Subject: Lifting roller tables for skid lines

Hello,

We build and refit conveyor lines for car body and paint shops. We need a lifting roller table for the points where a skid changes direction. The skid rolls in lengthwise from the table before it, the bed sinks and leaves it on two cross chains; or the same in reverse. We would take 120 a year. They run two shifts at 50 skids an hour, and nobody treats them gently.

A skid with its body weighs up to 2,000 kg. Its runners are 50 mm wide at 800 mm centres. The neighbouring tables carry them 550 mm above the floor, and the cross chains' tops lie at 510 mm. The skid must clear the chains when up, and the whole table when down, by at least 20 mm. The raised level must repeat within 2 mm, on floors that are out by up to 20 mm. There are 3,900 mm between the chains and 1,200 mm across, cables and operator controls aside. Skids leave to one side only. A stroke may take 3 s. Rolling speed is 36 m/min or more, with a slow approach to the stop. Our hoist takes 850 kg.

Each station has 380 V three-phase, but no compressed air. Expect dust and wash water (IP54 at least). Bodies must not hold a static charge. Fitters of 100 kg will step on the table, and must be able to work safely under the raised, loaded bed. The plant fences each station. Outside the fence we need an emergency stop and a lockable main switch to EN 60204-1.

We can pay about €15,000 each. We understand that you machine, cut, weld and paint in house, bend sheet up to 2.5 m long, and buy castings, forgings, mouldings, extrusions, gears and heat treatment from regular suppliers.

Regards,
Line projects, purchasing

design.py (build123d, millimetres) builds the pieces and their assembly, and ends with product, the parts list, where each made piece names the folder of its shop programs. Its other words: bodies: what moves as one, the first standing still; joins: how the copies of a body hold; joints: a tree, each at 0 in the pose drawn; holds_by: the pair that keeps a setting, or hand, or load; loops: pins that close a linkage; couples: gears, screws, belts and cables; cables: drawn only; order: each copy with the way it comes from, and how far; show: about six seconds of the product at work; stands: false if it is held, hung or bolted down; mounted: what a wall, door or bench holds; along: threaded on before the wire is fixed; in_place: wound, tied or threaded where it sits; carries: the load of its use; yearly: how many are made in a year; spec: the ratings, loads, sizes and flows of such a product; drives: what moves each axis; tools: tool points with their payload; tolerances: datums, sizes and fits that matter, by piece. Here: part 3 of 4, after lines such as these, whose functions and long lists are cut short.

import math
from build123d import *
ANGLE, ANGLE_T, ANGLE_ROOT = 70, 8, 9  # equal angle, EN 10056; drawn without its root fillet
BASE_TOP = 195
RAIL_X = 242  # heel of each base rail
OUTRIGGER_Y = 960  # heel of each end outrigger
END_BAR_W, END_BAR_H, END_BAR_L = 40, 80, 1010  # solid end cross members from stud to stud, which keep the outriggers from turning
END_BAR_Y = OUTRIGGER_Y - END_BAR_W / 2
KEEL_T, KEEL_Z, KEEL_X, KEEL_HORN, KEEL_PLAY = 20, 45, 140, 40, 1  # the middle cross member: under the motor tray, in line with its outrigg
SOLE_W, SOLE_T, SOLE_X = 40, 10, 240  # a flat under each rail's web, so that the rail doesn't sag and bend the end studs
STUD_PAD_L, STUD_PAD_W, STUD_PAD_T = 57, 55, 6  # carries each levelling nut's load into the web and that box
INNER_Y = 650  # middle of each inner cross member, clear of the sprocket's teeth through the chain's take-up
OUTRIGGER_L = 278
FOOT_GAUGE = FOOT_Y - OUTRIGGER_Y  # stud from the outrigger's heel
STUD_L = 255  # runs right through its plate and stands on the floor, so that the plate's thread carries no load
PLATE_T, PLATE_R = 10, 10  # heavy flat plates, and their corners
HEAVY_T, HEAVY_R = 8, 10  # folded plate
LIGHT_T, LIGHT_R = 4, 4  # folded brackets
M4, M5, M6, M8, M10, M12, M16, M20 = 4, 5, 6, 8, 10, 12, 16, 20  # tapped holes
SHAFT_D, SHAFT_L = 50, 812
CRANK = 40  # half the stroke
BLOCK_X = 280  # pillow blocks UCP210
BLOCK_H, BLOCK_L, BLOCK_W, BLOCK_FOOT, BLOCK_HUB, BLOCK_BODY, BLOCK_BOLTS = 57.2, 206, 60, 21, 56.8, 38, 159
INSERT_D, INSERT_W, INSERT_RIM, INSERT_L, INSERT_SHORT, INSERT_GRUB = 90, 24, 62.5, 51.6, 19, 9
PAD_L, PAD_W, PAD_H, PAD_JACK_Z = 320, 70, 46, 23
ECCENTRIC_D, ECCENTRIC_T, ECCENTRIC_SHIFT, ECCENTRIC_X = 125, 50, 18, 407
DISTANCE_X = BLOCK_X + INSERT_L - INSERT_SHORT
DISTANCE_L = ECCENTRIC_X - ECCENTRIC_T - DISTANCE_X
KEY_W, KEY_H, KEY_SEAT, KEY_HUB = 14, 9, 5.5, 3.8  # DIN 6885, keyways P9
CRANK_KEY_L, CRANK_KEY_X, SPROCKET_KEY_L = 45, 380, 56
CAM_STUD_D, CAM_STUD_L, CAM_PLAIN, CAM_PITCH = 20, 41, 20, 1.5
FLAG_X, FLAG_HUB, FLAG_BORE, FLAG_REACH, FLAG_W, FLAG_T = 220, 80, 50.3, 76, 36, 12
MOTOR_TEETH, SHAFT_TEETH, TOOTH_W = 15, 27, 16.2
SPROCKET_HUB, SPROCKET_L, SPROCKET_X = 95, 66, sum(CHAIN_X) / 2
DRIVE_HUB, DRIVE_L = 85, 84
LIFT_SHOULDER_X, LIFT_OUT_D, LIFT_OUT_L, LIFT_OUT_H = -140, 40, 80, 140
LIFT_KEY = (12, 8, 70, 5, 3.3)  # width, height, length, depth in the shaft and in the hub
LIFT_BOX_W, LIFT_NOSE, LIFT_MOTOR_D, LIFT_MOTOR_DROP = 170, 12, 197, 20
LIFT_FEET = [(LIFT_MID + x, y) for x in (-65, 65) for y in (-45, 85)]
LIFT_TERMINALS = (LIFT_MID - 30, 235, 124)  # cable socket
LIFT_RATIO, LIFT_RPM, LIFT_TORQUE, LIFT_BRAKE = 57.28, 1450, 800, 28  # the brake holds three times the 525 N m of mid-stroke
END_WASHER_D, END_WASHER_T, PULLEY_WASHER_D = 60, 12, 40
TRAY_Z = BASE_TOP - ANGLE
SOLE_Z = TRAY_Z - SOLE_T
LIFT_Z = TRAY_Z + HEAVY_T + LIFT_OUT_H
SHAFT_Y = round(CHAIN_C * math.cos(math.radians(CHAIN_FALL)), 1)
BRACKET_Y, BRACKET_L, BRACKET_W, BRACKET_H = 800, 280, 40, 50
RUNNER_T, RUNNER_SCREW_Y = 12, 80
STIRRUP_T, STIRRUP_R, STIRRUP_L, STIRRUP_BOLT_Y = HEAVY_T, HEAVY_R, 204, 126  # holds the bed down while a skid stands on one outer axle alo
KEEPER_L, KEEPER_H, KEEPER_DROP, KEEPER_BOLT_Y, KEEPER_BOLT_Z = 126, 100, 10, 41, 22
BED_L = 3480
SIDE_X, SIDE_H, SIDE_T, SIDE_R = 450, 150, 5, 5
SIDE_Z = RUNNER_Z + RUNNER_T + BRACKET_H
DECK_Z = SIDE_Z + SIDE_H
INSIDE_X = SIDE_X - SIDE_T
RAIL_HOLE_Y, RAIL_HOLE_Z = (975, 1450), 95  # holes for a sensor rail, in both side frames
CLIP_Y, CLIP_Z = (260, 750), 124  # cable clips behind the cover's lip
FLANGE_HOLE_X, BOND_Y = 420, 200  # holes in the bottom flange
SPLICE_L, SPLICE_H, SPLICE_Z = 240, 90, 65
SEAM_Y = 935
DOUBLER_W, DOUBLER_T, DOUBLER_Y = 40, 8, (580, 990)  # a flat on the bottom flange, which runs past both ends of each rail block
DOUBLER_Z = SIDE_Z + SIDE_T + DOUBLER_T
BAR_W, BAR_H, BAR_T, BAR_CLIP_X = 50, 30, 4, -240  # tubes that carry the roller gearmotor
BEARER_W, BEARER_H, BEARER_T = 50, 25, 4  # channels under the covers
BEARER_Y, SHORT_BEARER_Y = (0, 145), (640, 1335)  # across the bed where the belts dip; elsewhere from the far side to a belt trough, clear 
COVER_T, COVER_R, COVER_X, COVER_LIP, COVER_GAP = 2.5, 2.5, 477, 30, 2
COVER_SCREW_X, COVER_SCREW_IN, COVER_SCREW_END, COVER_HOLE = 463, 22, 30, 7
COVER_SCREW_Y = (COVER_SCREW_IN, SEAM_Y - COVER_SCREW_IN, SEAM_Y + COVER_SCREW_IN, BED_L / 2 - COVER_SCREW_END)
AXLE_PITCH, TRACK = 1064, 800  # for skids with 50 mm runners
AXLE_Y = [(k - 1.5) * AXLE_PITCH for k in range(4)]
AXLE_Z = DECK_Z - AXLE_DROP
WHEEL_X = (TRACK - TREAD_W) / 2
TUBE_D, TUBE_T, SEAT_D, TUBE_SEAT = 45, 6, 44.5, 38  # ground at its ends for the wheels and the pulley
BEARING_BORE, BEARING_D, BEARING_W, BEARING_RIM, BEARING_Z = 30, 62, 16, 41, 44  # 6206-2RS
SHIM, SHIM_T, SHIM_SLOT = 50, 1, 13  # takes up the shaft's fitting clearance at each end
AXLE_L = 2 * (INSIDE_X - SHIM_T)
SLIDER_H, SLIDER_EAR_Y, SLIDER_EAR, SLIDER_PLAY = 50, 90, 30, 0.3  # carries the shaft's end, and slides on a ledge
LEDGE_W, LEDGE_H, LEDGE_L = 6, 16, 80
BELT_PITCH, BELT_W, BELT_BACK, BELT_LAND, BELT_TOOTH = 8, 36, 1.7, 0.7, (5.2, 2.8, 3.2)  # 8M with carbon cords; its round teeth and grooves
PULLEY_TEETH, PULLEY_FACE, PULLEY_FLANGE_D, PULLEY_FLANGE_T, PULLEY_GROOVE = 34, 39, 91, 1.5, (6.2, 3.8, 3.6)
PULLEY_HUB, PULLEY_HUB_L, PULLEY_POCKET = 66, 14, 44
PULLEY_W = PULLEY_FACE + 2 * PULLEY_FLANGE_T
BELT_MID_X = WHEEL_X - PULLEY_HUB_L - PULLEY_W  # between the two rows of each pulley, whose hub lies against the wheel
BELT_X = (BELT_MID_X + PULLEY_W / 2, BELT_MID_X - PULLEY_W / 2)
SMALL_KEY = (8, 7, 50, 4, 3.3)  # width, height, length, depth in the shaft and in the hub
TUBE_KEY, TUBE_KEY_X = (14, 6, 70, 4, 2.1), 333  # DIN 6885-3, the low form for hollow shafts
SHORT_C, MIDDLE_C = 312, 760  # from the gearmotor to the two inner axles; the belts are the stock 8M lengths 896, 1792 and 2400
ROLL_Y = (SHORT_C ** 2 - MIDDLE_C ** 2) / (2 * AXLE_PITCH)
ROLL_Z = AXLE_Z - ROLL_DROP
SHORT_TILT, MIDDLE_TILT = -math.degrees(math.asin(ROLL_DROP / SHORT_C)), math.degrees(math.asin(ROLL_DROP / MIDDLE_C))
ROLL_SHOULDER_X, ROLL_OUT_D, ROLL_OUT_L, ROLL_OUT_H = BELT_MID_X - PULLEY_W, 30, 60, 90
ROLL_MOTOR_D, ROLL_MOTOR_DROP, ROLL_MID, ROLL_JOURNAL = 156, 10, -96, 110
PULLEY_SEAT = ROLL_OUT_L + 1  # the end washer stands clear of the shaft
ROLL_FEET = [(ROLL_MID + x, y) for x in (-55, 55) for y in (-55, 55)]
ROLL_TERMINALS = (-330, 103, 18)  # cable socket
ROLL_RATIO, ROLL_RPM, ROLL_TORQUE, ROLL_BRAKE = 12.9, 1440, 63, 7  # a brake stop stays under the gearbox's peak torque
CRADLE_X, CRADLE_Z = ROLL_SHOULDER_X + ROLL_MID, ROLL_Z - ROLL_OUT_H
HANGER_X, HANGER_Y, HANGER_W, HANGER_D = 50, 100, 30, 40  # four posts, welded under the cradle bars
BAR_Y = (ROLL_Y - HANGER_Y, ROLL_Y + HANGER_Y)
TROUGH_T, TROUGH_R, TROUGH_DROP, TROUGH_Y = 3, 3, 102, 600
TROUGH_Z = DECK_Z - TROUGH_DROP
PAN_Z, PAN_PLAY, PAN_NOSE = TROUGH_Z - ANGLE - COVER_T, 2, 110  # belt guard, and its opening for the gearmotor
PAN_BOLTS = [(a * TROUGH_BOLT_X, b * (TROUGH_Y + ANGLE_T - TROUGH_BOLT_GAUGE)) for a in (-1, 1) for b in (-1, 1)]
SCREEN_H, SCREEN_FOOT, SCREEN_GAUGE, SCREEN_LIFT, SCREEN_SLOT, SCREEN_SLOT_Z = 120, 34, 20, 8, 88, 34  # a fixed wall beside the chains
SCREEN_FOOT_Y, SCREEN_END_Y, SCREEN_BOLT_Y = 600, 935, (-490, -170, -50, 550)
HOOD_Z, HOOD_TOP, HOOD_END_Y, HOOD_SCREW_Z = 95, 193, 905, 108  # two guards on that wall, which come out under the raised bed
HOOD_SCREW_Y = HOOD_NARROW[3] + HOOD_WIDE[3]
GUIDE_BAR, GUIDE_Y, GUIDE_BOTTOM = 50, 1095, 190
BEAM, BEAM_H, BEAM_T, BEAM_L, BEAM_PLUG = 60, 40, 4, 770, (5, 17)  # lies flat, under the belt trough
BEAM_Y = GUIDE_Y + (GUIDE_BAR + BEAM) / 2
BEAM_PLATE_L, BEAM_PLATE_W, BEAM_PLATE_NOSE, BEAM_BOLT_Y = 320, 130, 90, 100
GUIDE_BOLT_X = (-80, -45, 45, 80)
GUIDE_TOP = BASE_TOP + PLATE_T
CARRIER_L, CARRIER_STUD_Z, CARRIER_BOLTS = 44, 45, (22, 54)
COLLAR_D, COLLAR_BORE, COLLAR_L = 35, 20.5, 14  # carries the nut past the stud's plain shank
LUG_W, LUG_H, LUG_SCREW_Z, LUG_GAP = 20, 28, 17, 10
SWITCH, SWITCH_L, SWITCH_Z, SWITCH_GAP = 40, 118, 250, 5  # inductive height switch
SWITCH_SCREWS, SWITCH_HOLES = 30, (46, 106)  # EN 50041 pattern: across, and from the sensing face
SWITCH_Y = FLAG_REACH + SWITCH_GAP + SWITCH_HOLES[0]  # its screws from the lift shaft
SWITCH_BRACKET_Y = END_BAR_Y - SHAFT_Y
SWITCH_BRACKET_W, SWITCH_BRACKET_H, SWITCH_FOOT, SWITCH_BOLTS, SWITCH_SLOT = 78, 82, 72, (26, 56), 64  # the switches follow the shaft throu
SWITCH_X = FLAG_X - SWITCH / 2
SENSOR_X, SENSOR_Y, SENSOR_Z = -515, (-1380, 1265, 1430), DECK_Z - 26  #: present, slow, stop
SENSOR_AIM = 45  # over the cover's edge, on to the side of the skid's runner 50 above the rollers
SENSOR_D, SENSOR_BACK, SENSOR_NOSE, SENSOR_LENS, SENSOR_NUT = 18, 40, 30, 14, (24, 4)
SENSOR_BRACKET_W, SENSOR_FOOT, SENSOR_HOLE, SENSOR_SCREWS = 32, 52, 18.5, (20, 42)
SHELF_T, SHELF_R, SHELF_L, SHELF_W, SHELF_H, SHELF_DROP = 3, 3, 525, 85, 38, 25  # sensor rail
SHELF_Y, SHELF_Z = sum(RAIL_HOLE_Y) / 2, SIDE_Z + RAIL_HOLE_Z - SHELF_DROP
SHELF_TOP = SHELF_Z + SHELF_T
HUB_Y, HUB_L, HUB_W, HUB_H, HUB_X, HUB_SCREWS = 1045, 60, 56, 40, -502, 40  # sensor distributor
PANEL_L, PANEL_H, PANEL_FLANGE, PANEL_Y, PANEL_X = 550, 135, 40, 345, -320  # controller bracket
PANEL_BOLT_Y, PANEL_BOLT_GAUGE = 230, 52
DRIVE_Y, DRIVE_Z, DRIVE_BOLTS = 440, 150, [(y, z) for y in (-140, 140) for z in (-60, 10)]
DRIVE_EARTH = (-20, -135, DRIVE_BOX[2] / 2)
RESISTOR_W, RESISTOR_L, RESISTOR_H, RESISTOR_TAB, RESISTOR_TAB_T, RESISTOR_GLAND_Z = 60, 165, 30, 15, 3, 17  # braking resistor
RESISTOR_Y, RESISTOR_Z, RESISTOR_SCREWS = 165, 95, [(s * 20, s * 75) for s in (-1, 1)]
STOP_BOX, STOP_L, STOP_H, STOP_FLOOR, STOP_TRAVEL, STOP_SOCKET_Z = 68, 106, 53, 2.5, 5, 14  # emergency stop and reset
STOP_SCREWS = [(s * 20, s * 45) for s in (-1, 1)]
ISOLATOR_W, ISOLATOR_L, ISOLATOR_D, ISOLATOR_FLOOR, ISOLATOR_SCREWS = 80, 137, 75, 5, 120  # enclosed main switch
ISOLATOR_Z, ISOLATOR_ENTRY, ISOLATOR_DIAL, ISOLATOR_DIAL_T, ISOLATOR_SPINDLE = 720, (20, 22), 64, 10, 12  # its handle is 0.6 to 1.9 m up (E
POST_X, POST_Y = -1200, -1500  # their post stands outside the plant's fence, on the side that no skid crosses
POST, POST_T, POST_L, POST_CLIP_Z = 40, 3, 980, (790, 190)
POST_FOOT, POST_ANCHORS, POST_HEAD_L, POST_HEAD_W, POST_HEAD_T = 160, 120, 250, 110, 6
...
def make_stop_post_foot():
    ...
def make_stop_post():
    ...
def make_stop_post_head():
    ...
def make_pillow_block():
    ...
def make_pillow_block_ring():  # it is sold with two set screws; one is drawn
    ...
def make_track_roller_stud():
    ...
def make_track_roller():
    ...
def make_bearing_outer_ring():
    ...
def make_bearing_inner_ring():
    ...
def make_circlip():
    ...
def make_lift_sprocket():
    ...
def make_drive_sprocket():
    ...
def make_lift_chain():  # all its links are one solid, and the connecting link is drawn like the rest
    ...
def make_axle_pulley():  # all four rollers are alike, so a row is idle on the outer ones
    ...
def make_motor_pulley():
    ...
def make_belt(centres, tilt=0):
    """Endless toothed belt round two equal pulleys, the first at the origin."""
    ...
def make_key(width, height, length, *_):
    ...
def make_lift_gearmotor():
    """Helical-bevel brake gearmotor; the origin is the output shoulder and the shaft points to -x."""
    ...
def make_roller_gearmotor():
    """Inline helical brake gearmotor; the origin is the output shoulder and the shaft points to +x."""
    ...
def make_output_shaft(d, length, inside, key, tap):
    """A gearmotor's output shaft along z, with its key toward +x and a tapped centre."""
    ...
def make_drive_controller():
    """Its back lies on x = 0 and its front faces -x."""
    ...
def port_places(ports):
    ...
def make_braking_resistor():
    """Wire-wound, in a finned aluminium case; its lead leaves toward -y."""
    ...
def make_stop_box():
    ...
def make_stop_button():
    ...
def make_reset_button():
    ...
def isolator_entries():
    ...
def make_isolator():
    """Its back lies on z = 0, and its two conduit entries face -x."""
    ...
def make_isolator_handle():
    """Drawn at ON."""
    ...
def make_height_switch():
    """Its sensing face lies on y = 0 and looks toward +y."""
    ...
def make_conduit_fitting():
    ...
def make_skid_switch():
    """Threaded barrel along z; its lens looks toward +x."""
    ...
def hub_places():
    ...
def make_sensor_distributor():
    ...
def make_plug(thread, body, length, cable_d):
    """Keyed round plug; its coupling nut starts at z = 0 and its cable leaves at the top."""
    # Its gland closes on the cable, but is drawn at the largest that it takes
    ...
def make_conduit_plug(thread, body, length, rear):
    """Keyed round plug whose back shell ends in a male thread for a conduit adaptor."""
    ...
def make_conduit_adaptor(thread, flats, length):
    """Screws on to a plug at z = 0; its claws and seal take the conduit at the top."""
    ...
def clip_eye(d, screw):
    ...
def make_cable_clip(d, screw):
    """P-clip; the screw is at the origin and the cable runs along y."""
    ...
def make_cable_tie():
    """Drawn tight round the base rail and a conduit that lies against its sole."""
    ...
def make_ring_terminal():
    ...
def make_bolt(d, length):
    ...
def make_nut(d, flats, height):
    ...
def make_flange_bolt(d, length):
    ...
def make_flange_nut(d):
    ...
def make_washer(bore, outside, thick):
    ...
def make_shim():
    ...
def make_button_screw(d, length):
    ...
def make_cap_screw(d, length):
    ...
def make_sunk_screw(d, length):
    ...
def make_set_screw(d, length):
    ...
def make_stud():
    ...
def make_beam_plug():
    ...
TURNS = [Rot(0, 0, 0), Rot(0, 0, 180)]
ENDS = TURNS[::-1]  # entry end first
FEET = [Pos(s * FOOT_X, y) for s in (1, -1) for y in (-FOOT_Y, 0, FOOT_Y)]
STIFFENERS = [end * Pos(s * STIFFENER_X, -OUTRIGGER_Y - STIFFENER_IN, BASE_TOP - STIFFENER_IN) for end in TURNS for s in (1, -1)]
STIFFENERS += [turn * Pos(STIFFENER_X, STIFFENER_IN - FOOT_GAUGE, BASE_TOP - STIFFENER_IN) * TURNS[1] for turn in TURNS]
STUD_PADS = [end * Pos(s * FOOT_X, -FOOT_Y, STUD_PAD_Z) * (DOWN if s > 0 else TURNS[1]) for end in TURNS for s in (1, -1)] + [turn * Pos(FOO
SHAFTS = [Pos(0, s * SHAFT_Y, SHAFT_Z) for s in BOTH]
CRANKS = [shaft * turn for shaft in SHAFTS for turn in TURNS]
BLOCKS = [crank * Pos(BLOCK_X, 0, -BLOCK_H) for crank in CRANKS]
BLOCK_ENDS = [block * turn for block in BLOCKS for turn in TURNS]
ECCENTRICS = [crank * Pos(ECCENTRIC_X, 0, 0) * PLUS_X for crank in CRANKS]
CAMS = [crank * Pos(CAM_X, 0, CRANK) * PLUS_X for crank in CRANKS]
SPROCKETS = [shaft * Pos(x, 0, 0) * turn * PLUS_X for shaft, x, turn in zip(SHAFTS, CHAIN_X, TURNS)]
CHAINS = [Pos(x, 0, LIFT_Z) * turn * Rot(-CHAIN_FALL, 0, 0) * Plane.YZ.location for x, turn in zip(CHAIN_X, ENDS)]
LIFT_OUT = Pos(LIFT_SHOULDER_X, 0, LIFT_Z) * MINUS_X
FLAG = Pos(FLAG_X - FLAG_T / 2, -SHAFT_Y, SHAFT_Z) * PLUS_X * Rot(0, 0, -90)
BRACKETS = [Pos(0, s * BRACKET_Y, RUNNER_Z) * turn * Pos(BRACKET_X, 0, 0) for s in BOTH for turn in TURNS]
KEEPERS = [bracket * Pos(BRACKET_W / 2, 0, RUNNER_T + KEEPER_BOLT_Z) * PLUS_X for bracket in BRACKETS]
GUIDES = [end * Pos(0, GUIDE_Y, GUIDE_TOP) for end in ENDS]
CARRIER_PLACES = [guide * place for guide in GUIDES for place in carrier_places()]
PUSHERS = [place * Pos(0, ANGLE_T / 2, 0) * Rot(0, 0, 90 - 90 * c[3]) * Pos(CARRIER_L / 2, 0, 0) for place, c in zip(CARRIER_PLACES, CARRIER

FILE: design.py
GUIDE_ROLLERS = [place * Pos(0, 0, CARRIER_STUD_Z) * MINUS_Y for place in CARRIER_PLACES]
GUIDE_BOLTS = [end * Pos(x, END_BAR_Y, GUIDE_TOP) for end in ENDS for x in GUIDE_BOLT_X]
BEAM_ENDS = [Pos(0, s * BEAM_Y, SIDE_Z - PLATE_T) * turn for s in BOTH for turn in TURNS]
BEAM_BOLTS = [end * Pos(FLANGE_HOLE_X, s * BEAM_BOLT_Y, 0) for end in BEAM_ENDS for s in BOTH]
BEAM_PLUGS = [end * Pos(BEAM_L / 2, 0, PLATE_T + BEAM_H / 2) * PLUS_X for end in BEAM_ENDS]
AXLES = [Pos(0, y, AXLE_Z) for y in AXLE_Y]
HUBS = [axle * turn * PLUS_X * Pos(0, 0, WHEEL_X) for axle in AXLES for turn in TURNS]
OUTWARD = [axle * (DOWN if y < 0 else Pos()) for axle, y in zip(AXLES, AXLE_Y)]  # y points away from the middle of the bed
SLIDERS = [axle * Rot(0, flip, 0) * Pos(AXLE_L / 2, 0, 0) for axle in OUTWARD for flip in (0, 180)]
TENSIONERS = [slider * Pos(SHIM_T, -SLIDER_EAR_Y, 0) * MINUS_X * Rot(0, 0, -90) for slider in SLIDERS]
PULLEYS = [axle * Pos(BELT_MID_X - PULLEY_W, 0, 0) * TURNS[1] * MINUS_X for axle in AXLES]
ROLL_OUT = Pos(ROLL_SHOULDER_X, ROLL_Y, ROLL_Z) * TURNS[1] * MINUS_X
HANGERS = [Pos(CRADLE_X + a * HANGER_X, y, CRADLE_Z) for y in BAR_Y for a in BOTH]
SWITCHES = [Pos(FLAG_X, -SHAFT_Y + s * (FLAG_REACH + SWITCH_GAP), SWITCH_Z) * Rot(90 + 90 * s, 0, 0) for s in BOTH]
SWITCH_BRACKETS = [Pos(SWITCH_X, -SHAFT_Y + s * SWITCH_BRACKET_Y, BASE_TOP) for s in BOTH]
SWITCH_FIXINGS = [Pos(SWITCH_X, -SHAFT_Y + a * SWITCH_Y, SWITCH_Z + b * SWITCH_SCREWS / 2) * PLUS_X for a in BOTH for b in BOTH]
SENSOR_BRACKETS = [Pos(SENSOR_X, y, SHELF_TOP) * TURNS[y < 0] for y in SENSOR_Y]
SENSORS = [Pos(SENSOR_X, y, SENSOR_Z) * Rot(0, -SENSOR_AIM, 0) * (MINUS_Y if y < 0 else PLUS_Y) for y in SENSOR_Y]
SENSOR_FIXINGS = [place * Pos(0, -y, 0) for place in SENSOR_BRACKETS for y in SENSOR_SCREWS]
DISTRIBUTOR = Pos(HUB_X, HUB_Y, SHELF_TOP)
HUB_FIXINGS = [Pos(SENSOR_X, HUB_Y + s * HUB_SCREWS / 2, SHELF_TOP) for s in BOTH]
TROUGHS = [Pos(BELT_MID_X, 0, TROUGH_Z) * end for end in ENDS]
SCREEN = Pos(-RAIL_X, 0, BASE_TOP)
SHELF_BOLTS = [Pos(-SIDE_X, s * y, SIDE_Z + RAIL_HOLE_Z) for s in BOTH for y in RAIL_HOLE_Y]
CONTROLLER = Pos(PANEL_X, DRIVE_Y, DRIVE_Z)
RESISTOR = Pos(PANEL_X, RESISTOR_Y, RESISTOR_Z) * MINUS_X
STOP = Pos(POST_X, POST_Y, POST_TOP)
PROPS = [STOP * Pos(x, 0, 0) for x in PARK_X]
POST_CLIPS = [Pos(POST_X, POST_Y + POST / 2, PLATE_T + z) * PLUS_Y for z in POST_CLIP_Z]
ISOLATOR = Pos(POST_X - POST / 2, POST_Y, ISOLATOR_Z) * MINUS_X
ISOLATOR_FITTINGS = [ISOLATOR * place for place in isolator_entries()]  # from the feeder, and to the controller
MAINS_CLIPS = [Pos(POST_X - POST / 2, POST_Y, PLATE_T + z) * MINUS_X * Rot(0, 0, turn) for turn, heights in zip((90, -90), MAINS_CLIP_Z) for z in heights]
BASE_CLIPS = [Pos(x, END_BAR_Y, BASE_TOP - END_BAR_H) * DOWN * TURNS[1] for x in CONDUIT_CLIP_X]
CLIPS = [Pos(-SIDE_X, y, SIDE_Z + CLIP_Z) * TURNS[1] * PLUS_X for y in sorted(s * y for s in BOTH for y in CLIP_Y)]
MOTOR_CLIPS = [Pos(BAR_CLIP_X, BAR_Y[1], DECK_Z - BAR_H) * DOWN * Rot(0, 0, -90), Pos(-FLANGE_HOLE_X, -BOND_Y, SIDE_Z) * DOWN * Rot(0, 0, 90)]
BONDS = [place * Rot(0, 0, turn) for turn, place in zip(BOND_TURNS, (
    Pos(FLANGE_HOLE_X, BOND_Y, SIDE_Z) * DOWN, Pos(RAIL_X + BOND_TAP[1], BOND_TAP[0], BASE_TOP),
    CONTROLLER * Pos(DRIVE_EARTH), Pos(-RAIL_X - EARTH_TAP[1], -EARTH_TAP[0], BASE_TOP)))]
POWER_SOCKETS, CONTROL_SOCKETS, SIGNAL_SOCKETS = ([CONTROLLER * p for p in port_places(ports)] for ports, _ in PORTS)
PLUG_REAR = CONTROL_PLUG[2] - SOCKET_L  # where an adaptor seats
DUCT_SOCKETS = [Pos(DUCT_X + PLUG_REAR + CONTROL_ADAPTOR[2], y, CONTROL_PLUG[1] / 2) * MINUS_X for y in DUCT_Y]
FEEDER = Pos(POST_X - POST, FEEDER_Y, POWER_PLUG[1] / 2) * PLUS_Y * Rot(0, 0, 90)
# The plugs of each lead, the controller's end first
ROLLER_PLUGS = [POWER_SOCKETS[0], Pos(ROLL_SHOULDER_X, ROLL_Y, ROLL_Z) * Pos(ROLL_TERMINALS) * MINUS_X]
LIFT_PLUGS = [POWER_SOCKETS[1], Pos(LIFT_SHOULDER_X, 0, LIFT_Z) * Pos(LIFT_TERMINALS) * MINUS_Y]
MAINS_PLUGS = [POWER_SOCKETS[2], FEEDER]
LINK_PLUGS, BUS_PLUGS, SAFETY_PLUGS = zip(CONTROL_SOCKETS, DUCT_SOCKETS[::-1])
STOP_PLUGS = [SIGNAL_SOCKETS[1], STOP * Pos(0, STOP_L / 2, STOP_SOCKET_Z) * PLUS_Y]
SENSOR_PLUGS = [SIGNAL_SOCKETS[0], *[sensor * Pos(0, 0, -SENSOR_BACK) * DOWN for sensor in SENSORS], *[DISTRIBUTOR * p for p in hub_places()]]
KEY_SCREW_X = SHAFT_D / 2 - KEY_SEAT + KEY_H + KEY_SCREW[1]  # each set screw bears on its key
PULLEY_SCREW_X = SEAT_D / 2 - TUBE_KEY[3] + TUBE_KEY[1] + PULLEY_SCREW[1]
FITTINGS = [switch * Pos(0, -SWITCH_L, 0) * MINUS_Y for switch in SWITCHES]

if __name__ == "__main__":
    base_rail, end_cross_member, inner_cross_member = make_base_rail(), make_end_cross_member(), make_inner_cross_member()
    rail_sole, stud_pad, flange_doubler, cam_rib = make_rail_sole(), make_stud_pad(), make_flange_doubler(), make_cam_rib()

    end_outrigger, middle_outrigger, bearing_pad, foot_plate, stud = make_end_outrigger(), make_middle_outrigger(), make_bearing_pad(), make_foot_plate(), make_stud()
    lift_shaft, eccentric, pillow_block, pillow_block_ring = make_lift_shaft(), make_eccentric(), make_pillow_block(), make_pillow_block_ring()
    lift_sprocket, lift_chain, track_roller, track_roller_stud = make_lift_sprocket(), make_lift_chain(), make_track_roller(), make_track_roller_stud()
    guide_plate, guide_lug, roller_carrier, eccentric_spacer = make_guide_plate(), make_guide_lug(), make_roller_carrier(), make_eccentric_spacer()
    guide_bar, guide_beam, beam_end_plate = make_guide_bar(), make_guide_beam(), make_beam_end_plate()
    side_right, side_left, splice_plate, end_member = make_side_frame_right(), make_side_frame_left(), make_splice_plate(), make_end_member()
    seam_member, cradle_bar, middle_cover, end_cover = make_seam_member(), make_cradle_bar(), make_middle_cover(), make_end_cover()
    rail_block, runner_rail, stirrup, keeper_plate = make_rail_block(), make_runner_rail(), make_stirrup(), make_keeper_plate()
    wheel, roller_tube, axle_shaft, axle_spacer, axle_pulley = make_wheel(), make_roller_tube(), make_axle_shaft(), make_axle_spacer(), make_axle_pulley()
    outer_ring, inner_ring, circlip, long_belt = make_bearing_outer_ring(), make_bearing_inner_ring(), make_circlip(), make_belt(AXLE_PITCH)
    crank_key, sprocket_key, pulley_key = make_key(KEY_W, KEY_H, CRANK_KEY_L), make_key(KEY_W, KEY_H, SPROCKET_KEY_L), make_key(*TUBE_KEY)
    switch_bracket, sensor_rail, height_switch, skid_switch = make_switch_bracket(), make_sensor_rail(), make_height_switch(), make_skid_switch()
    power_plug, signal_plug, conduit_clip = make_plug(*POWER_PLUG, MOTOR_CABLE_D), make_plug(*SIGNAL_PLUG, SIGNAL_CABLE_D), make_cable_clip(CONDUIT_D, M5)
    mains_plug, control_plug = make_conduit_plug(*POWER_PLUG, POWER_ADAPTOR[0]), make_conduit_plug(*CONTROL_PLUG, CONTROL_ADAPTOR[0])
    mains_adaptor, control_adaptor = make_conduit_adaptor(*POWER_ADAPTOR), make_conduit_adaptor(*CONTROL_ADAPTOR)
    cover_bearer_long, cover_bearer_short, cradle_post = make_cover_bearer(), make_short_cover_bearer(), make_cradle_post()
    axle_slider, axle_ledge, shim, conduit_fitting = make_axle_slider(), make_axle_ledge(), make_shim(), make_conduit_fitting()
    sensor_clip, ring_terminal = make_cable_clip(SIGNAL_CABLE_D, M5), make_ring_terminal()
    stiffener, belt_trough, trough_end, beam_plug = make_outrigger_stiffener(), make_belt_trough(), make_trough_end(), make_beam_plug()
    sensor_bracket, sensor_nut, motor_clip = make_sensor_bracket(), make_nut(SENSOR_D, *SENSOR_NUT), make_cable_clip(MOTOR_CABLE_D, M8)
    m8_short, m8, m10, m10_long, m12 = (make_flange_bolt(*size) for size in (SHORT_BOLT, SMALL_BOLT, PLATE_BOLT, STIRRUP_BOLT, MOTOR_BOLT))
    nut5, nut8, nut10, nut16, nut20 = (make_flange_nut(d) for d in (M5, M8, M10, M16, M20))
    lock_nut, stud_nut, stud_collar = make_nut(M8, *LOCK_NUT), make_nut(CAM_STUD_D, *HEXAGON[20][::2]), make_stud_collar()
    washer12, washer16, washer20 = (make_washer(*size) for size in WASHER.values())
    block_bolt, jack_screw, guide_screw, axle_bolt, prop_bolt = (make_bolt(*size) for size in (BLOCK_BOLT, JACK_SCREW, GUIDE_SCREW, AXLE_BOLT, PROP_BOLT))
    m4, m5_short, m5 = (make_button_screw(*size) for size in (STOP_SCREW, COVER_SCREW, SMALL_SCREW))
    m5_long, runner_screw = make_cap_screw(*LONG_SCREW), make_sunk_screw(*RUNNER_SCREW)
    key_screw, grub_screw, pulley_screw = make_set_screw(*KEY_SCREW), make_set_screw(*RING_SCREW), make_set_screw(*PULLEY_SCREW)
    assembly = Compound(children=[
        *[turn * Pos(RAIL_X, 0, BASE_TOP) * Rot(0, 0, 90) * DOWN * base_rail for turn in TURNS],  # Base rail
        *[end * Pos(0, END_BAR_Y, BASE_TOP) * end_cross_member for end in ENDS],  # End cross member
        *[turn * Pos(SOLE_X, 0, SOLE_Z) * rail_sole for turn in TURNS],  # Rail sole
        Pos(0, KEEL_T / 2) * MINUS_Y * make_middle_cross_member(),  # Middle cross member-1
        *[Pos(0, s * INNER_Y - ANGLE / 2, BASE_TOP) * TURNS[1] * DOWN * inner_cross_member for s in BOTH],  # Inner cross member
        *[end * Pos(s * (RAIL_X + OUTRIGGER_L / 2), -OUTRIGGER_Y, BASE_TOP) * DOWN * end_outrigger for end in TURNS for s in (1, -1)],  # End outrigger
        *[turn * Pos(RAIL_X + OUTRIGGER_L, -FOOT_GAUGE, BASE_TOP) * TURNS[1] * DOWN * middle_outrigger for turn in TURNS],  # Middle outrigger
        *[place * stiffener for place in STIFFENERS],  # Outrigger stiffener
        *[place * stud_pad for place in STUD_PADS],  # Stud pad
        Pos(0, 0, TRAY_Z) * make_motor_tray(),  # Motor tray-1
        *[block * Pos(0, 0, -HEAVY_T) * bearing_pad for block in BLOCKS],  # Bearing pad
        *[foot * foot_plate for foot in FEET],  # Foot plate
        *[foot * Pos(0, 0, STUD_L) * stud for foot in FEET],  # Foot stud, thread lock
        *[foot * Pos(0, 0, BASE_TOP - ANGLE_T - STUD_PAD_T) * DOWN * nut20 for foot in FEET],  # Levelling nut
        *[foot * Pos(0, 0, BASE_TOP) * nut20 for foot in FEET],  # Foot lock nut
        Pos(LIFT_SHOULDER_X, 0, LIFT_Z) * make_lift_gearmotor(),  # Lift gearmotor-1
        LIFT_OUT * make_output_shaft(LIFT_OUT_D, LIFT_OUT_L, LIFT_BOX_W, LIFT_KEY, M16),  # Lift output shaft-1
        *[Pos(LIFT_SHOULDER_X + x, y, TRAY_Z) * DOWN * m12 for x, y in LIFT_FEET],  # Lift gearmotor bolt
        LIFT_OUT * make_drive_sprocket(),  # Drive sprocket-1
        LIFT_OUT * Pos(0, 0, DRIVE_L + END_WASHER_T) * make_sprocket_washer(),  # Sprocket washer-1
        LIFT_OUT * Pos(0, 0, DRIVE_L + END_WASHER_T) * make_sunk_screw(*SPROCKET_BOLT),  # Sprocket bolt, thread lock-1
        *[place * lift_chain for place in CHAINS],  # Lift chain
        *[shaft * DOWN * lift_shaft for shaft in SHAFTS],  # Lift shaft
        *[shaft * DOWN * Pos(SPROCKET_X, 0, SHAFT_D / 2 - KEY_SEAT) * sprocket_key for shaft in SHAFTS],  # Sprocket key
        *[place * lift_sprocket for place in SPROCKETS],  # Lift sprocket
        *[place * Pos(KEY_SCREW_X, 0, SPROCKET_L / 2) * PLUS_X * key_screw for place in SPROCKETS],  # Sprocket set screw, thread lock
        FLAG * make_switch_flag(),  # Switch flag-1
        FLAG * Pos(-SHAFT_D / 2 - FLAG_SCREW[1], 0, FLAG_T / 2) * MINUS_X * make_set_screw(*FLAG_SCREW),  # Flag set screw, thread lock-1
        *[block * pillow_block for block in BLOCKS],  # Pillow block
        *[crank * Pos(BLOCK_X, 0, 0) * PLUS_X * pillow_block_ring for crank in CRANKS],  # Pillow block ring
        *[crank * Pos(BLOCK_X + INSERT_L - INSERT_SHORT - INSERT_GRUB, 0, SHAFT_D / 2 + RING_SCREW[1]) * grub_screw for crank in CRANKS],  # Ring set screw
        *[end * Pos(0, BLOCK_BOLTS / 2, BLOCK_FOOT) * washer16 for end in BLOCK_ENDS],  # Pillow block washer
        *[end * Pos(0, BLOCK_BOLTS / 2, BLOCK_FOOT + WASHER[16][2]) * block_bolt for end in BLOCK_ENDS],  # Pillow block bolt
        *[end * Pos(0, BLOCK_BOLTS / 2, -HEAVY_T - ANGLE_T) * DOWN * nut16 for end in BLOCK_ENDS],  # Pillow block nut
        *[end * Pos(0, BLOCK_L / 2 + JACK_SCREW[1], PAD_JACK_Z - HEAVY_T) * PLUS_Y * jack_screw for end in BLOCK_ENDS],  # Jack screw
        *[end * Pos(0, PAD_L / 2, PAD_JACK_Z - HEAVY_T) * PLUS_Y * lock_nut for end in BLOCK_ENDS],  # Jack lock nut
        *[crank * Pos(DISTANCE_X + DISTANCE_L, 0, 0) * MINUS_X * eccentric_spacer for crank in CRANKS],  # Eccentric spacer
        *[crank * DOWN * Pos(CRANK_KEY_X, 0, SHAFT_D / 2 - KEY_SEAT) * crank_key for crank in CRANKS],  # Eccentric key
        *[place * eccentric for place in ECCENTRICS],  # Eccentric
        *[place * Pos(KEY_SCREW_X, 0, -ECCENTRIC_T / 2) * PLUS_X * key_screw for place in ECCENTRICS],  # Eccentric set screw, thread lock
        *[place * Pos(-CRANK, 0, 0) * washer20 for place in ECCENTRICS],  # Cam roller washer
        *[place * track_roller_stud for place in CAMS],  # Cam roller stud, thread lock
        *[place * track_roller for place in CAMS],  # Cam roller
        *[guide * Pos(0, 0, -PLATE_T) * guide_plate for guide in GUIDES],  # Guide plate
        *[place * Pos(LUG_GAP + PLATE_T / 2, 0, 0) * guide_lug for place in PUSHERS],  # Guide lug
        *[place * m10 for place in GUIDE_BOLTS],  # Guide plate bolt
        *[place * roller_carrier for place in CARRIER_PLACES],  # Roller carrier
        *[place * Pos(0, y, -PLATE_T) * DOWN * m8 for place in CARRIER_PLACES for y in CARRIER_BOLTS],  # Carrier bolt
        *[place * Pos(GUIDE_SCREW[1], 0, LUG_SCREW_Z) * PLUS_X * guide_screw for place in PUSHERS],  # Guide adjusting screw
        *[place * Pos(LUG_GAP + PLATE_T, 0, LUG_SCREW_Z) * PLUS_X * lock_nut for place in PUSHERS],  # Guide lock nut
        *[place * track_roller_stud for place in GUIDE_ROLLERS],  # Guide roller stud
        *[place * track_roller for place in GUIDE_ROLLERS],  # Guide roller
        *[place * Pos(0, 0, -ANGLE_T) * DOWN * stud_collar for place in GUIDE_ROLLERS],  # Stud collar
        *[place * Pos(0, 0, -ANGLE_T - COLLAR_L) * DOWN * stud_nut for place in GUIDE_ROLLERS],  # Guide roller nut
        *[turn * Pos(SIDE_X, 0, SIDE_Z) * side_right for turn in TURNS],  # Side frame right
        *[turn * Pos(SIDE_X, 0, SIDE_Z) * side_left for turn in TURNS],  # Side frame left
        *[turn * Pos(INSIDE_X, 0, SIDE_Z + SPLICE_Z) * MINUS_X * splice_plate for turn in TURNS],  # Splice plate
        *[Pos(a * (INSIDE_X - SIDE_R - DOUBLER_W / 2), s * sum(DOUBLER_Y) / 2, DOUBLER_Z) * flange_doubler for s in BOTH for a in (1, -1)],  # Flange doubler
        *[Pos(0, s * BRACKET_Y, DOUBLER_Z) * turn * Pos(INSIDE_X, 0, 0) * MINUS_Y * cam_rib for s in BOTH for turn in TURNS],  # Cam rib
        *[end * Pos(0, BED_L / 2, DECK_Z) * end_member for end in ENDS],  # End member
        *[Pos(0, s * SEAM_Y, DECK_Z) * seam_member for s in BOTH],  # Seam member
        *[Pos(0, y, DECK_Z - BAR_H / 2) * cradle_bar for y in BAR_Y],  # Cradle bar
        *[place * cradle_post for place in HANGERS],  # Cradle post
        *[Pos(0, y, DECK_Z - BEARER_H) * cover_bearer_long for y in BEARER_Y],  # Cover bearer
        *[Pos(0, s * y, DECK_Z - BEARER_H) * cover_bearer_short for s in BOTH for y in SHORT_BEARER_Y],  # Short cover bearer
        *[axle * turn * Pos(INSIDE_X - LEDGE_W / 2, 0, -(SLIDER_H + LEDGE_H) / 2) * axle_ledge for axle in AXLES for turn in TURNS],  # Axle ledge
        *[place * Pos(LUG_GAP + PLATE_T / 2, 0, 0) * guide_lug for place in TENSIONERS],  # Tension lug
        *[place * belt_trough for place in TROUGHS],  # Belt trough
        *[place * Pos(0, TROUGH_Y + ANGLE_T, -ANGLE) * TURNS[1] * trough_end for place in TROUGHS],  # Trough end
        Pos(BELT_MID_X, 0, PAN_Z) * make_belt_guard(),  # Belt guard-1
        *[Pos(BELT_MID_X + x, y, PAN_Z) * DOWN * m8_short for x, y in PAN_BOLTS],  # Belt guard bolt
        SCREEN * make_chain_screen(),  # Chain screen-1
        SCREEN * hood_tilt(-1) * make_narrow_chain_guard(),  # Narrow chain guard-1
        SCREEN * hood_tilt(1) * make_wide_chain_guard(),  # Wide chain guard-1
        *[SCREEN * Pos(-SCREEN_GAUGE, y, COVER_T) * m8_short for y in SCREEN_BOLT_Y],  # Chain guard bolt
        *[SCREEN * Pos(-COVER_T, y, HOOD_SCREW_Z) * MINUS_X * m5_short for y in HOOD_SCREW_Y],  # Chain guard screw, thread lock
        *[bracket * Pos(0, 0, RUNNER_T) * rail_block for bracket in BRACKETS],  # Rail block
        *[bracket * DOWN * runner_rail for bracket in BRACKETS],  # Runner rail
        *[bracket * Pos(0, s * RUNNER_SCREW_Y, 0) * DOWN * runner_screw for bracket in BRACKETS for s in BOTH],  # Runner screw
        *[bracket * stirrup for bracket in BRACKETS],  # Stirrup
        *[bracket * Pos(0, s * STIRRUP_BOLT_Y, -STIRRUP_T) * DOWN * m10_long for bracket in BRACKETS for s in BOTH],  # Stirrup bolt
        *[place * keeper_plate for place in KEEPERS],  # Keeper plate
        *[place * Pos(0, s * KEEPER_BOLT_Y, PLATE_T) * m10 for place in KEEPERS for s in BOTH],  # Keeper bolt
        *[Pos(0, s * BEAM_Y, SIDE_Z + BEAM_H / 2) * guide_beam for s in BOTH],  # Guide beam
        *[end * Pos(SIDE_X, 0, 0) * beam_end_plate for end in BEAM_ENDS],  # Beam end plate
        *[Pos(0, s * GUIDE_Y, GUIDE_BOTTOM) * guide_bar for s in BOTH],  # Guide bar
        *[place * beam_plug for place in BEAM_PLUGS],  # Beam plug
        *[place * DOWN * m10 for place in BEAM_BOLTS],  # Beam bolt
        *[place * Pos(0, 0, PLATE_T + SIDE_T) * nut10 for place in BEAM_BOLTS],  # Beam nut
        *[axle * roller_tube for axle in AXLES],  # Roller tube
        *[hub * wheel for hub in HUBS],  # Wheel
        *[axle * Pos(TUBE_KEY_X, 0, SEAT_D / 2 - TUBE_KEY[3]) * pulley_key for axle in AXLES],  # Pulley key
        *[place * axle_pulley for place in PULLEYS],  # Axle pulley
        *[place * Pos(PULLEY_SCREW_X, 0, 2 * PULLEY_W + PULLEY_HUB_L / 2) * PLUS_X * pulley_screw for place in PULLEYS],  # Pulley set screw, thread lock
        *[hub * Pos(0, 0, BEARING_Z) * outer_ring for hub in HUBS],  # Wheel bearing outer ring
        *[hub * Pos(0, 0, BEARING_Z) * inner_ring for hub in HUBS],  # Wheel bearing inner ring
        *[hub * Pos(0, 0, BEARING_Z + BEARING_W) * circlip for hub in HUBS],  # Circlip
        *[axle * MINUS_Y * axle_shaft for axle in OUTWARD],  # Axle shaft
        *[hub * Pos(0, 0, BEARING_Z + BEARING_W) * axle_spacer for hub in HUBS],  # Axle spacer
        *[place * axle_slider for place in SLIDERS],  # Axle slider
        *[hub * Pos(0, 0, AXLE_L / 2 - WHEEL_X) * shim for hub in HUBS],  # Axle shim
        *[place * Pos(GUIDE_SCREW[1], 0, LUG_SCREW_Z) * PLUS_X * guide_screw for place in TENSIONERS],  # Tension screw
        *[place * Pos(LUG_GAP + PLATE_T, 0, LUG_SCREW_Z) * PLUS_X * lock_nut for place in TENSIONERS],  # Tension lock nut
        *[hub * Pos(0, 0, SIDE_X - WHEEL_X) * washer12 for hub in HUBS],  # Axle washer
        *[hub * Pos(0, 0, SIDE_X - WHEEL_X + WASHER[12][2]) * axle_bolt for hub in HUBS],  # Axle bolt, thread lock
        Pos(CRADLE_X, ROLL_Y, CRADLE_Z - HEAVY_T) * make_cradle_plate(),  # Cradle plate-1
        *[place * Pos(0, 0, -HEAVY_T) * DOWN * m12 for place in HANGERS],  # Cradle bolt
        Pos(ROLL_SHOULDER_X, ROLL_Y, ROLL_Z) * make_roller_gearmotor(),  # Roller gearmotor-1
        ROLL_OUT * make_output_shaft(ROLL_OUT_D, ROLL_OUT_L, ROLL_JOURNAL, SMALL_KEY, M10),  # Roller output shaft-1
        *[Pos(ROLL_SHOULDER_X + x, ROLL_Y + y, CRADLE_Z - HEAVY_T) * DOWN * m8 for x, y in ROLL_FEET],  # Roller gearmotor bolt
        ROLL_OUT * make_motor_pulley(),  # Motor pulley-1
        ROLL_OUT * Pos(0, 0, PULLEY_SEAT) * make_pulley_washer(),  # Pulley washer-1
        ROLL_OUT * Pos(0, 0, PULLEY_SEAT + HEAVY_T) * m10,  # Pulley bolt, thread lock-1
        AXLES[1] * Pos(BELT_X[0], 0, 0) * Rot(SHORT_TILT, 0, 0) * Plane.YZ.location * make_belt(SHORT_C, SHORT_TILT),  # Short belt-1
        Pos(BELT_X[1], ROLL_Y, ROLL_Z) * Rot(MIDDLE_TILT, 0, 0) * Plane.YZ.location * make_belt(MIDDLE_C, MIDDLE_TILT),  # Middle belt-1
        *[AXLES[k] * Pos(BELT_X[row], 0, 0) * Plane.YZ.location * long_belt for k, row in ((0, 1), (2, 0))],  # Long belt
        *[end * Pos(0, 0, DECK_Z) * middle_cover for end in ENDS],  # Middle cover
        *[end * Pos(0, SEAM_Y, DECK_Z) * end_cover for end in ENDS],  # End cover
        *[end * Pos(s * COVER_SCREW_X, y, DECK_Z + COVER_T) * m5_short for end in ENDS for s in BOTH for y in COVER_SCREW_Y],  # Cover screw, thread lock
        *[place * switch_bracket for place in SWITCH_BRACKETS],  # Switch bracket
        *[place * Pos(-x, 0, LIGHT_T) * m8_short for place in SWITCH_BRACKETS for x in SWITCH_BOLTS],  # Switch bracket bolt
        *[place * height_switch for place in SWITCHES],  # Height switch
        *[place * Pos(0, 0, SWITCH) * m5_long for place in SWITCH_FIXINGS],  # Height switch screw
        *[place * Pos(0, 0, -LIGHT_T) * DOWN * nut5 for place in SWITCH_FIXINGS],  # Height switch nut
        *[place * conduit_fitting for place in FITTINGS + ISOLATOR_FITTINGS],  # Conduit fitting
        *[Pos(-SIDE_X, s * SHELF_Y, SHELF_Z) * sensor_rail for s in BOTH],  # Sensor rail
        *[place * Pos(-SHELF_T, 0, 0) * MINUS_X * m8 for place in SHELF_BOLTS],  # Sensor rail bolt
        *[place * Pos(SIDE_T, 0, 0) * PLUS_X * nut8 for place in SHELF_BOLTS],  # Sensor rail nut
        *[place * sensor_bracket for place in SENSOR_BRACKETS],  # Sensor bracket
        *[place * Pos(0, 0, -SHELF_T) * DOWN * m5 for place in SENSOR_FIXINGS],  # Sensor bracket screw
        *[place * Pos(0, 0, SHELF_T) * nut5 for place in SENSOR_FIXINGS],  # Sensor bracket nut
        *[place * skid_switch for place in SENSORS],  # Skid switch
        *[place * side * sensor_nut for side in (Pos(0, 0, -SHELF_T) * DOWN, Pos()) for place in SENSORS],  # Skid switch nut
        DISTRIBUTOR * make_sensor_distributor(),  # Sensor distributor-1
        *[place * Pos(0, 0, HUB_H) * m5_long for place in HUB_FIXINGS],  # Distributor screw
        *[place * Pos(0, 0, -SHELF_T) * DOWN * nut5 for place in HUB_FIXINGS],  # Distributor nut
        Pos(PANEL_X, PANEL_Y, BASE_TOP) * make_controller_bracket(),  # Controller bracket-1
        *[Pos(-RAIL_X - PANEL_BOLT_GAUGE, PANEL_Y + s * PANEL_BOLT_Y, BASE_TOP + LIGHT_T) * m8_short for s in BOTH],  # Controller bracket bolt
        CONTROLLER * make_drive_controller(),  # Drive controller-1
        *[CONTROLLER * Pos(LIGHT_T, y, z) * PLUS_X * m8 for y, z in DRIVE_BOLTS],  # Controller bolt
        RESISTOR * make_braking_resistor(),  # Braking resistor-1
        *[RESISTOR * Pos(x, y, RESISTOR_TAB_T) * m5_short for x, y in RESISTOR_SCREWS],  # Resistor screw, thread lock
        Pos(POST_X, POST_Y) * make_stop_post_foot(),  # Stop post foot-1
        Pos(POST_X, POST_Y, PLATE_T) * MINUS_X * make_stop_post(),  # Stop post-1
        STOP * Pos(0, 0, -POST_HEAD_T) * make_stop_post_head(),  # Stop post head-1
        *[place * Pos(0, 0, FLANGED[16][1]) * prop_bolt for place in PROPS],  # Service prop
        *[place * nut16 for place in PROPS],  # Service prop nut
        STOP * make_stop_box(),  # Emergency stop box-1
        STOP * make_stop_button(),  # Emergency stop button-1
        STOP * make_reset_button(),  # Reset button-1
        *[STOP * Pos(x, y, STOP_FLOOR) * m4 for x, y in STOP_SCREWS],  # Stop box screw
        ISOLATOR * make_isolator(),  # Isolator-1

        ISOLATOR * Pos(0, 0, ISOLATOR_D + ISOLATOR_DIAL_T) * make_isolator_handle(),  # Isolator handle-1
        *[ISOLATOR * Pos(s * ISOLATOR_SCREWS / 2, 0, ISOLATOR_FLOOR) * m5 for s in BOTH],  # Isolator screw, nylon patch
        *[place * mains_plug for place in MAINS_PLUGS],  # Mains plug
        *[place * Pos(0, 0, PLUG_REAR) * mains_adaptor for place in MAINS_PLUGS],  # Mains conduit adaptor
        *[place * power_plug for place in LIFT_PLUGS],  # Lift motor plug
        *[place * power_plug for place in ROLLER_PLUGS],  # Roller motor plug
        POWER_SOCKETS[3] * power_plug,  # Resistor plug-1
        *[place * control_plug for place in LINK_PLUGS],  # Bus link plug
        *[place * control_plug for place in BUS_PLUGS],  # Bus plug
        *[place * control_plug for place in SAFETY_PLUGS],  # Safety plug
        DUCT_SOCKETS[0] * control_plug,  # High switch plug-1
        DUCT_SOCKETS[1] * control_plug,  # Low switch plug-1
        *[place * Pos(0, 0, PLUG_REAR) * control_adaptor for place in CONTROL_SOCKETS + DUCT_SOCKETS],  # Conduit adaptor
        *[place * signal_plug for place in STOP_PLUGS],  # Stop plug
        *[place * signal_plug for place in SENSOR_PLUGS],  # Signal plug
        Pos(RAIL_X, TIE_Y, BASE_TOP) * make_cable_tie(),  # Cable tie-1
        *[place * sensor_clip for place in CLIPS + POST_CLIPS],  # Sensor cable clip
        *[place * conduit_clip for place in MAINS_CLIPS + BASE_CLIPS],  # Conduit clip
        *[place * Pos(0, 0, CLIP_T) * m5_short for place in CLIPS + POST_CLIPS + MAINS_CLIPS + BASE_CLIPS],  # Clip screw, thread lock
        *[place * motor_clip for place in MOTOR_CLIPS],  # Motor cable clip
        *[place * ring_terminal for place in BONDS],  # Earth terminal
        *[place * Pos(0, 0, TERMINAL_T) * m8_short for place in BONDS],  # Earth bolt
        *[place * Pos(0, 0, CLIP_T) * m8_short for place in MOTOR_CLIPS],  # Motor clip bolt
        BONDS[0] * Pos(0, 0, -SIDE_T) * DOWN * nut8,  # Earth nut-1
        MOTOR_CLIPS[1] * Pos(0, 0, -SIDE_T) * DOWN * nut8,  # Motor clip nut-1
    ])


# ---------------------------------------------------------------- product
YELLOW, WHITE, ZINC, BLACK, STEEL, MOTOR_GREY = "#d4b43e paint", "#d2d3c6 paint", "zinc steel", "blackened steel", "steel", "#2f3d42 paint"
S235, S355 = "mild steel S235", "structural steel S355"
UP, BELOW, NEAR, FAR, AHEAD, BEHIND = [0, 0, 1], [0, 0, -1], [1, 0, 0], [-1, 0, 0], [0, 1, 0], [0, -1, 0]


def made(finish, material, *names):
    return {name: {"folder": name.lower().replace(" ", "_"), "material": material, "finish": finish} for name in names}


def bought(what, *names, **more):
    return {name: {"bought": what, **more} for name in names}


def thread(d, place, start, end, male=False, pitch=None):
    """A thread along the z axis of a place."""
    return {"male": male, "d": d, "pitch": pitch or PITCH[d], "from": tuple((place * Pos(0, 0, start)).position), "to": tuple((place * Pos(0, 0, end)).position)}


def socket(place, plug):
    return thread(plug[0], place, 0, SOCKET_L, True, 1)


def screws(standard, size, *names, **more):
    return bought(f"{standard} M{size[0]}x{size[1]}", *names, **more)


def flange_bolts(size, grams, *names):
    d, length = size
    return bought(f"serrated hex flange bolt M{d} x {length}, class 8.8, zinc plated, DIN 6921", *names, material="steel, class 8.8", finish=ZINC, grams=grams,
                  threads=[thread(d, Pos(), 0, -length, True)])


def flange_nuts(d, grams, *names):
    return bought(f"serrated flange nut M{d}, class 8, zinc plated, DIN 6923", *names, material="steel, class 8", finish=ZINC, grams=grams, threads=[thread(d, Pos(), 0, d)])


def keys(width, height, length, *names, standard="DIN6885"):
    return bought(f"parallel key {standard} A {width} x {height} x {length}, steel C45", *names, material="steel C45", finish=STEEL, grams=round(0.0074 * width * height * length))


def plugs(plug, pins, coding, rating, grams, *names):
    return bought(f"keyed circular cable plug M{plug[0]}, {pins} pins, coding {coding}, straight, {rating}", *names, material="TPU" if plug is SIGNAL_PLUG else "zinc",
                  finish="black plastic", grams=grams, threads=[thread(plug[0], Pos(), 0, SOCKET_L + 1, pitch=1)])


def conduit_plugs(plug, adaptor, pins, coding, rating, grams, *names):
    rear = adaptor[0]
    return bought(f"keyed circular cable plug M{plug[0]}, {pins} pins, coding {coding}, straight, back shell with conduit thread M{rear} x 1.5, {rating}", *names, material="zinc",
                  finish="black plastic", grams=grams, threads=[thread(plug[0], Pos(), 0, SOCKET_L + 1, pitch=1), thread(rear, Pos(), plug[2] - SOCKET_L, plug[2], True, 1.5)])


def adaptors(adaptor, grams, name):
    return bought(f"straight conduit adaptor, female M{adaptor[0]} x 1.5, for {CONDUIT_D} mm conduit, with seal and strain relief, IP66", name, material="PA6", finish="black plastic",
                  grams=grams, threads=[thread(adaptor[0], Pos(), 0, SOCKET_L + 1, pitch=1.5)])


def belt(centres, *names):
    length = 2 * centres + PULLEY_TEETH * BELT_PITCH
    return bought(f"timing belt 8M with carbon cords, 8 mm pitch, {BELT_W} wide, endless, {length} long", *names, material="polyurethane rubber with carbon cords",
                  finish="black rubber", grams=round(0.17 * length))


def each(name, *numbers):
    return [f"{name}-{k}" for k in numbers]


def every(name, count):
    return each(name, *range(1, count + 1))


def put(copies, way=None, travel=60):
    return {"put": [copies] if isinstance(copies, str) else copies, **({"from": way, "travel": travel} if way else {})}


def along(name, places, travel):
    """Steps that bring each copy in along the z axis of its place; those that come the same way share a step."""
    ways = {}
    for k, place in enumerate(places, 1):
        ways.setdefault(tuple(round(v) for v in Plane(place).z_dir), []).append(f"{name}-{k}")
    return [put(copies, list(way), travel) for way, copies in ways.items()]


def group(name, steps, way=None, travel=60):
    return [{"group": name, "steps": steps}, put("@" + name, way, travel)]


def leaving(body, place, *heights):
    """Stops of a cable that runs out of a plug, from its contacts to its tail."""
    return [(body, (place * Pos(0, 0, z)).position, Plane(place).z_dir) for z in heights]


def entering(body, place, *heights):
    return [(body, point, -way) for _, point, way in leaving(body, place, *heights)[::-1]]


def cable(d, *stops, finish="black rubber"):
    """A cable through stops of body, point and, where it is held, direction."""
    points = [Vector(stop[1]) for stop in stops]
    ways = [Vector(stop[2]) if len(stop) > 2 else (points[k + 1] - points[k]).normalized() + (points[k] - points[k - 1]).normalized() for k, stop in enumerate(stops)]
    return {"d": d, "finish": finish, "through": [[stop[0], tuple(point), tuple(way.normalized())] for stop, point, way in zip(stops, points, ways)]}


def on(body, *points):
    return [(body, point) for point in points]


def power_cable(d, start, end, *stops):
    return cable(d, *leaving(*start, SOCKET_L, POWER_PLUG[2]), *stops, *entering(*end, SOCKET_L, POWER_PLUG[2]))


def from_fitting(place):
    return leaving("base", place, -SOCKET_L, FITTING[2])


def from_adaptor(place):
    return leaving("base", place, PLUG_REAR + ADAPTOR_STOP, PLUG_REAR + CONTROL_ADAPTOR[2])


def conduit(start, plug, *stops):
    """A conduit from its first stops to the adaptor on a plug."""
    return cable(CONDUIT_D, *start, *stops, *[(body, point, -way) for body, point, way in from_adaptor(plug)[::-1]])


def clipped(way, *clips):
    return [("base", (place * clip_eye(CONDUIT_D, M5)).position, way) for place in clips]


def signal_cable(start, end, *stops):
    return cable(SIGNAL_CABLE_D, *leaving(*start, SOCKET_L, SIGNAL_PLUG[2]), *stops, *entering(*end, SOCKET_L, SIGNAL_PLUG[2]))


def earth_lead(start, end, *stops):
    barrel = Pos(0, 0, TERMINAL_Z) * PLUS_X
    return cable(BOND_D, *leaving(start[0], start[1] * barrel, TERMINAL_L), *stops, *entering(end[0], end[1] * barrel, TERMINAL_L))


def lift_shaft_copies(k):
    pair = (2 * k - 1, 2 * k)
    return ([f"{name}-{k}" for name in ("Lift shaft", "Sprocket key", "Lift sprocket", "Sprocket set screw, thread lock")] + ["Switch flag-1", "Flag set screw, thread lock-1"] * (k == 1)
            + [copy for name in ("Pillow block ring", "Ring set screw", "Eccentric spacer", "Eccentric key", "Eccentric", "Eccentric set screw, thread lock", "Cam roller washer", "Cam roller stud, thread lock")
               for copy in each(name, *pair)])


def axle_copies(k):
    return ([f"{name}-{k}" for name in ("Roller tube", "Pulley key", "Axle pulley", "Pulley set screw, thread lock")]
            + [copy for name in ("Wheel", "Wheel bearing outer ring", "Circlip") for copy in each(name, 2 * k - 1, 2 * k)])


def foot_steps(k):
    return group(f"foot {k}", [put(f"Foot plate-{k}"), put(f"Foot stud, thread lock-{k}", UP, 20), put(f"Levelling nut-{k}", UP, 100)], UP)


def lift_shaft_steps(k):
    pair = (2 * k - 1, 2 * k)
    steps = [put(f"Lift shaft-{k}"), put(f"Sprocket key-{k}", BELOW, 20), put(f"Lift sprocket-{k}", FAR, 320), put(f"Sprocket set screw, thread lock-{k}", BELOW, 40)]
    if k == 1:
        steps += [put("Switch flag-1", NEAR, 220), put("Flag set screw, thread lock-1", AHEAD, 30)]
    for n, side in zip(pair, (NEAR, FAR)):
        steps += [put([f"Pillow block-{n}", f"Pillow block ring-{n}"], side, 170), put(f"Ring set screw-{n}", UP, 10), put(f"Eccentric spacer-{n}", side, 100),
                  put(f"Eccentric key-{n}", BELOW, 20), put(f"Eccentric-{n}", side), put(f"Eccentric set screw, thread lock-{n}", BELOW, 40),
                  put(f"Cam roller washer-{n}", side, 10), put([f"Cam roller stud, thread lock-{n}", f"Cam roller-{n}"], side, 50)]
    return group(f"lift shaft {k}", steps, UP, 200)


def guide_steps(k):
    numbers = range(3 * k - 2, 3 * k + 1)
    steps = [put(f"Guide plate-{k}"), put(each("Guide lug", *numbers), UP, 20)]
    for n in numbers:
        face, push = ([round(v) for v in Plane(place).z_dir] for place in (GUIDE_ROLLERS[n - 1], PUSHERS[n - 1] * PLUS_X))
        back = [-v for v in face]
        steps += group(f"guide screw {n}", [put(f"Guide adjusting screw-{n}"), put(f"Guide lock nut-{n}", [-v for v in push], 35)], push, 35)
        steps += group(f"guide roller {n}", [put(f"Roller carrier-{n}"), put([f"Guide roller stud-{n}", f"Guide roller-{n}"], face, 45),
                                             put(f"Stud collar-{n}", back, 40), put(f"Guide roller nut-{n}", back, 25)], UP, 100)
    return group(f"guide {k}", steps + [put(each("Carrier bolt", *range(6 * k - 5, 6 * k + 1)), BELOW, 25)], UP, 100)


def jack_steps():
    steps = []
    for n, end in enumerate(BLOCK_ENDS, 1):
        out = [round(v) for v in Plane(end).y_dir]
        steps += group(f"jack {n}", [put(f"Jack screw-{n}"), put(f"Jack lock nut-{n}", [-v for v in out], 90)], out, 80)
    return steps


def axle_steps(k):
    """The wheels are pressed on to the tube's ends; a puller takes the near one off again to change the pulley."""
    near, far = 2 * k - 1, 2 * k
    steps = [put(f"Roller tube-{k}"), put(f"Pulley key-{k}", UP, 10), put(f"Axle pulley-{k}", NEAR, 145), put(f"Pulley set screw, thread lock-{k}", UP, 15)]
    for n, side in ((near, NEAR), (far, FAR)):
        steps += [put(f"Wheel-{n}", side, 45), put([f"Wheel bearing outer ring-{n}", f"Wheel bearing inner ring-{n}"], side, 30), put(f"Circlip-{n}", side, 10)]
    steps.append(put(f"Axle shaft-{k}", NEAR, 900))
    for n, side in ((near, NEAR), (far, FAR)):
        steps += [put(f"Axle spacer-{n}", side, 20), put(f"Axle slider-{n}", side, 35)]
    return group(f"axle {k}", steps, UP, 150)


def tension_steps():
    steps = []
    for n, place in enumerate(TENSIONERS, 1):
        out = [round(v) for v in Plane(place).x_dir]
        steps += group(f"tensioner {n}", [put(f"Tension screw-{n}"), put(f"Tension lock nut-{n}", [-v for v in out], 35)], out, 25)
    return steps


def plug_steps(plug, adaptor, place, way, travel):
    """The adaptor is screwed on before the wires are crimped, and goes in with its plug."""
    return group(plug.lower(), [put(plug), put(adaptor, [round(v) for v in Plane(place).z_dir], 12)], way, travel)


def guard_step(name, end):
    """A chain guard goes in under the raised bed beside the middle outrigger, and slides along over its pillow block."""
    return {"put": [name], "path": [[0, 0, 45], [-105, 0, 0], [0, -end * 270, 0], [0, 0, -52], [-400, 0, 0]]}


def beam_steps(k):
    return group(f"guide beam {k}", [put(f"Guide beam-{k}"), put(each("Beam end plate", 2 * k - 1, 2 * k), BELOW, 20), put(f"Guide bar-{k}", (AHEAD, BEHIND)[k - 1], 20),
                                     put(f"Beam plug-{2 * k - 1}", NEAR, 25), put(f"Beam plug-{2 * k}", FAR, 25)], BELOW, 120)


def sensor_steps(k):
    front = BEHIND if SENSOR_Y[k - 1] < 0 else AHEAD
    return group(f"skid switch {k}", [put(f"Skid switch-{k}"), put(f"Skid switch nut-{k}", front, 45), put(f"Sensor bracket-{k}", front, 90), put(f"Skid switch nut-{k + 3}", front, 40)], UP, 90)


LIFT_UNIT = f"helical-bevel gear motor, three-phase induction, 2.2 kW, 380 V, {LIFT_RPM} rpm, gearbox {LIFT_RATIO}:1, rated {LIFT_TORQUE} N m, brake {LIFT_BRAKE} N m, IP55"
ROLL_UNIT = f"inline helical gear motor, three-phase induction, 0.75 kW, 380 V, {ROLL_RPM} rpm, gearbox {ROLL_RATIO}:1, rated {ROLL_TORQUE} N m, brake {ROLL_BRAKE} N m, IP55"
BLOCK_UNIT = "sealed ball bearing unit UCP210 in a cast pillow block, for a 50 mm shaft"
CAM_UNIT = "stud track roller bearing NUKR52, 52 x 24, sealed, stud M20 x 1.5"
BEARING_UNIT = "deep groove ball bearing 6206-2RS, 30 x 62 x 16"
STOP_UNIT = "emergency stop station, 40 mm latching mushroom button with 2 NC contacts, spring-return reset button with 1 NO contact, 24 V, M12 socket with 8 pins, IP65"
ISOLATOR_UNIT = "enclosed rotary main switch, 3 poles, 400 V, 20 A, AC-23, with earth terminal, padlockable at OFF, two entries M20, IP65"
PULLEY_UNIT = f"double timing pulley 8M, {PULLEY_TEETH} teeth, for 2 carbon-cord belts {BELT_W} wide, flanged"
CHAIN_RATIO = SHAFT_TEETH / MOTOR_TEETH
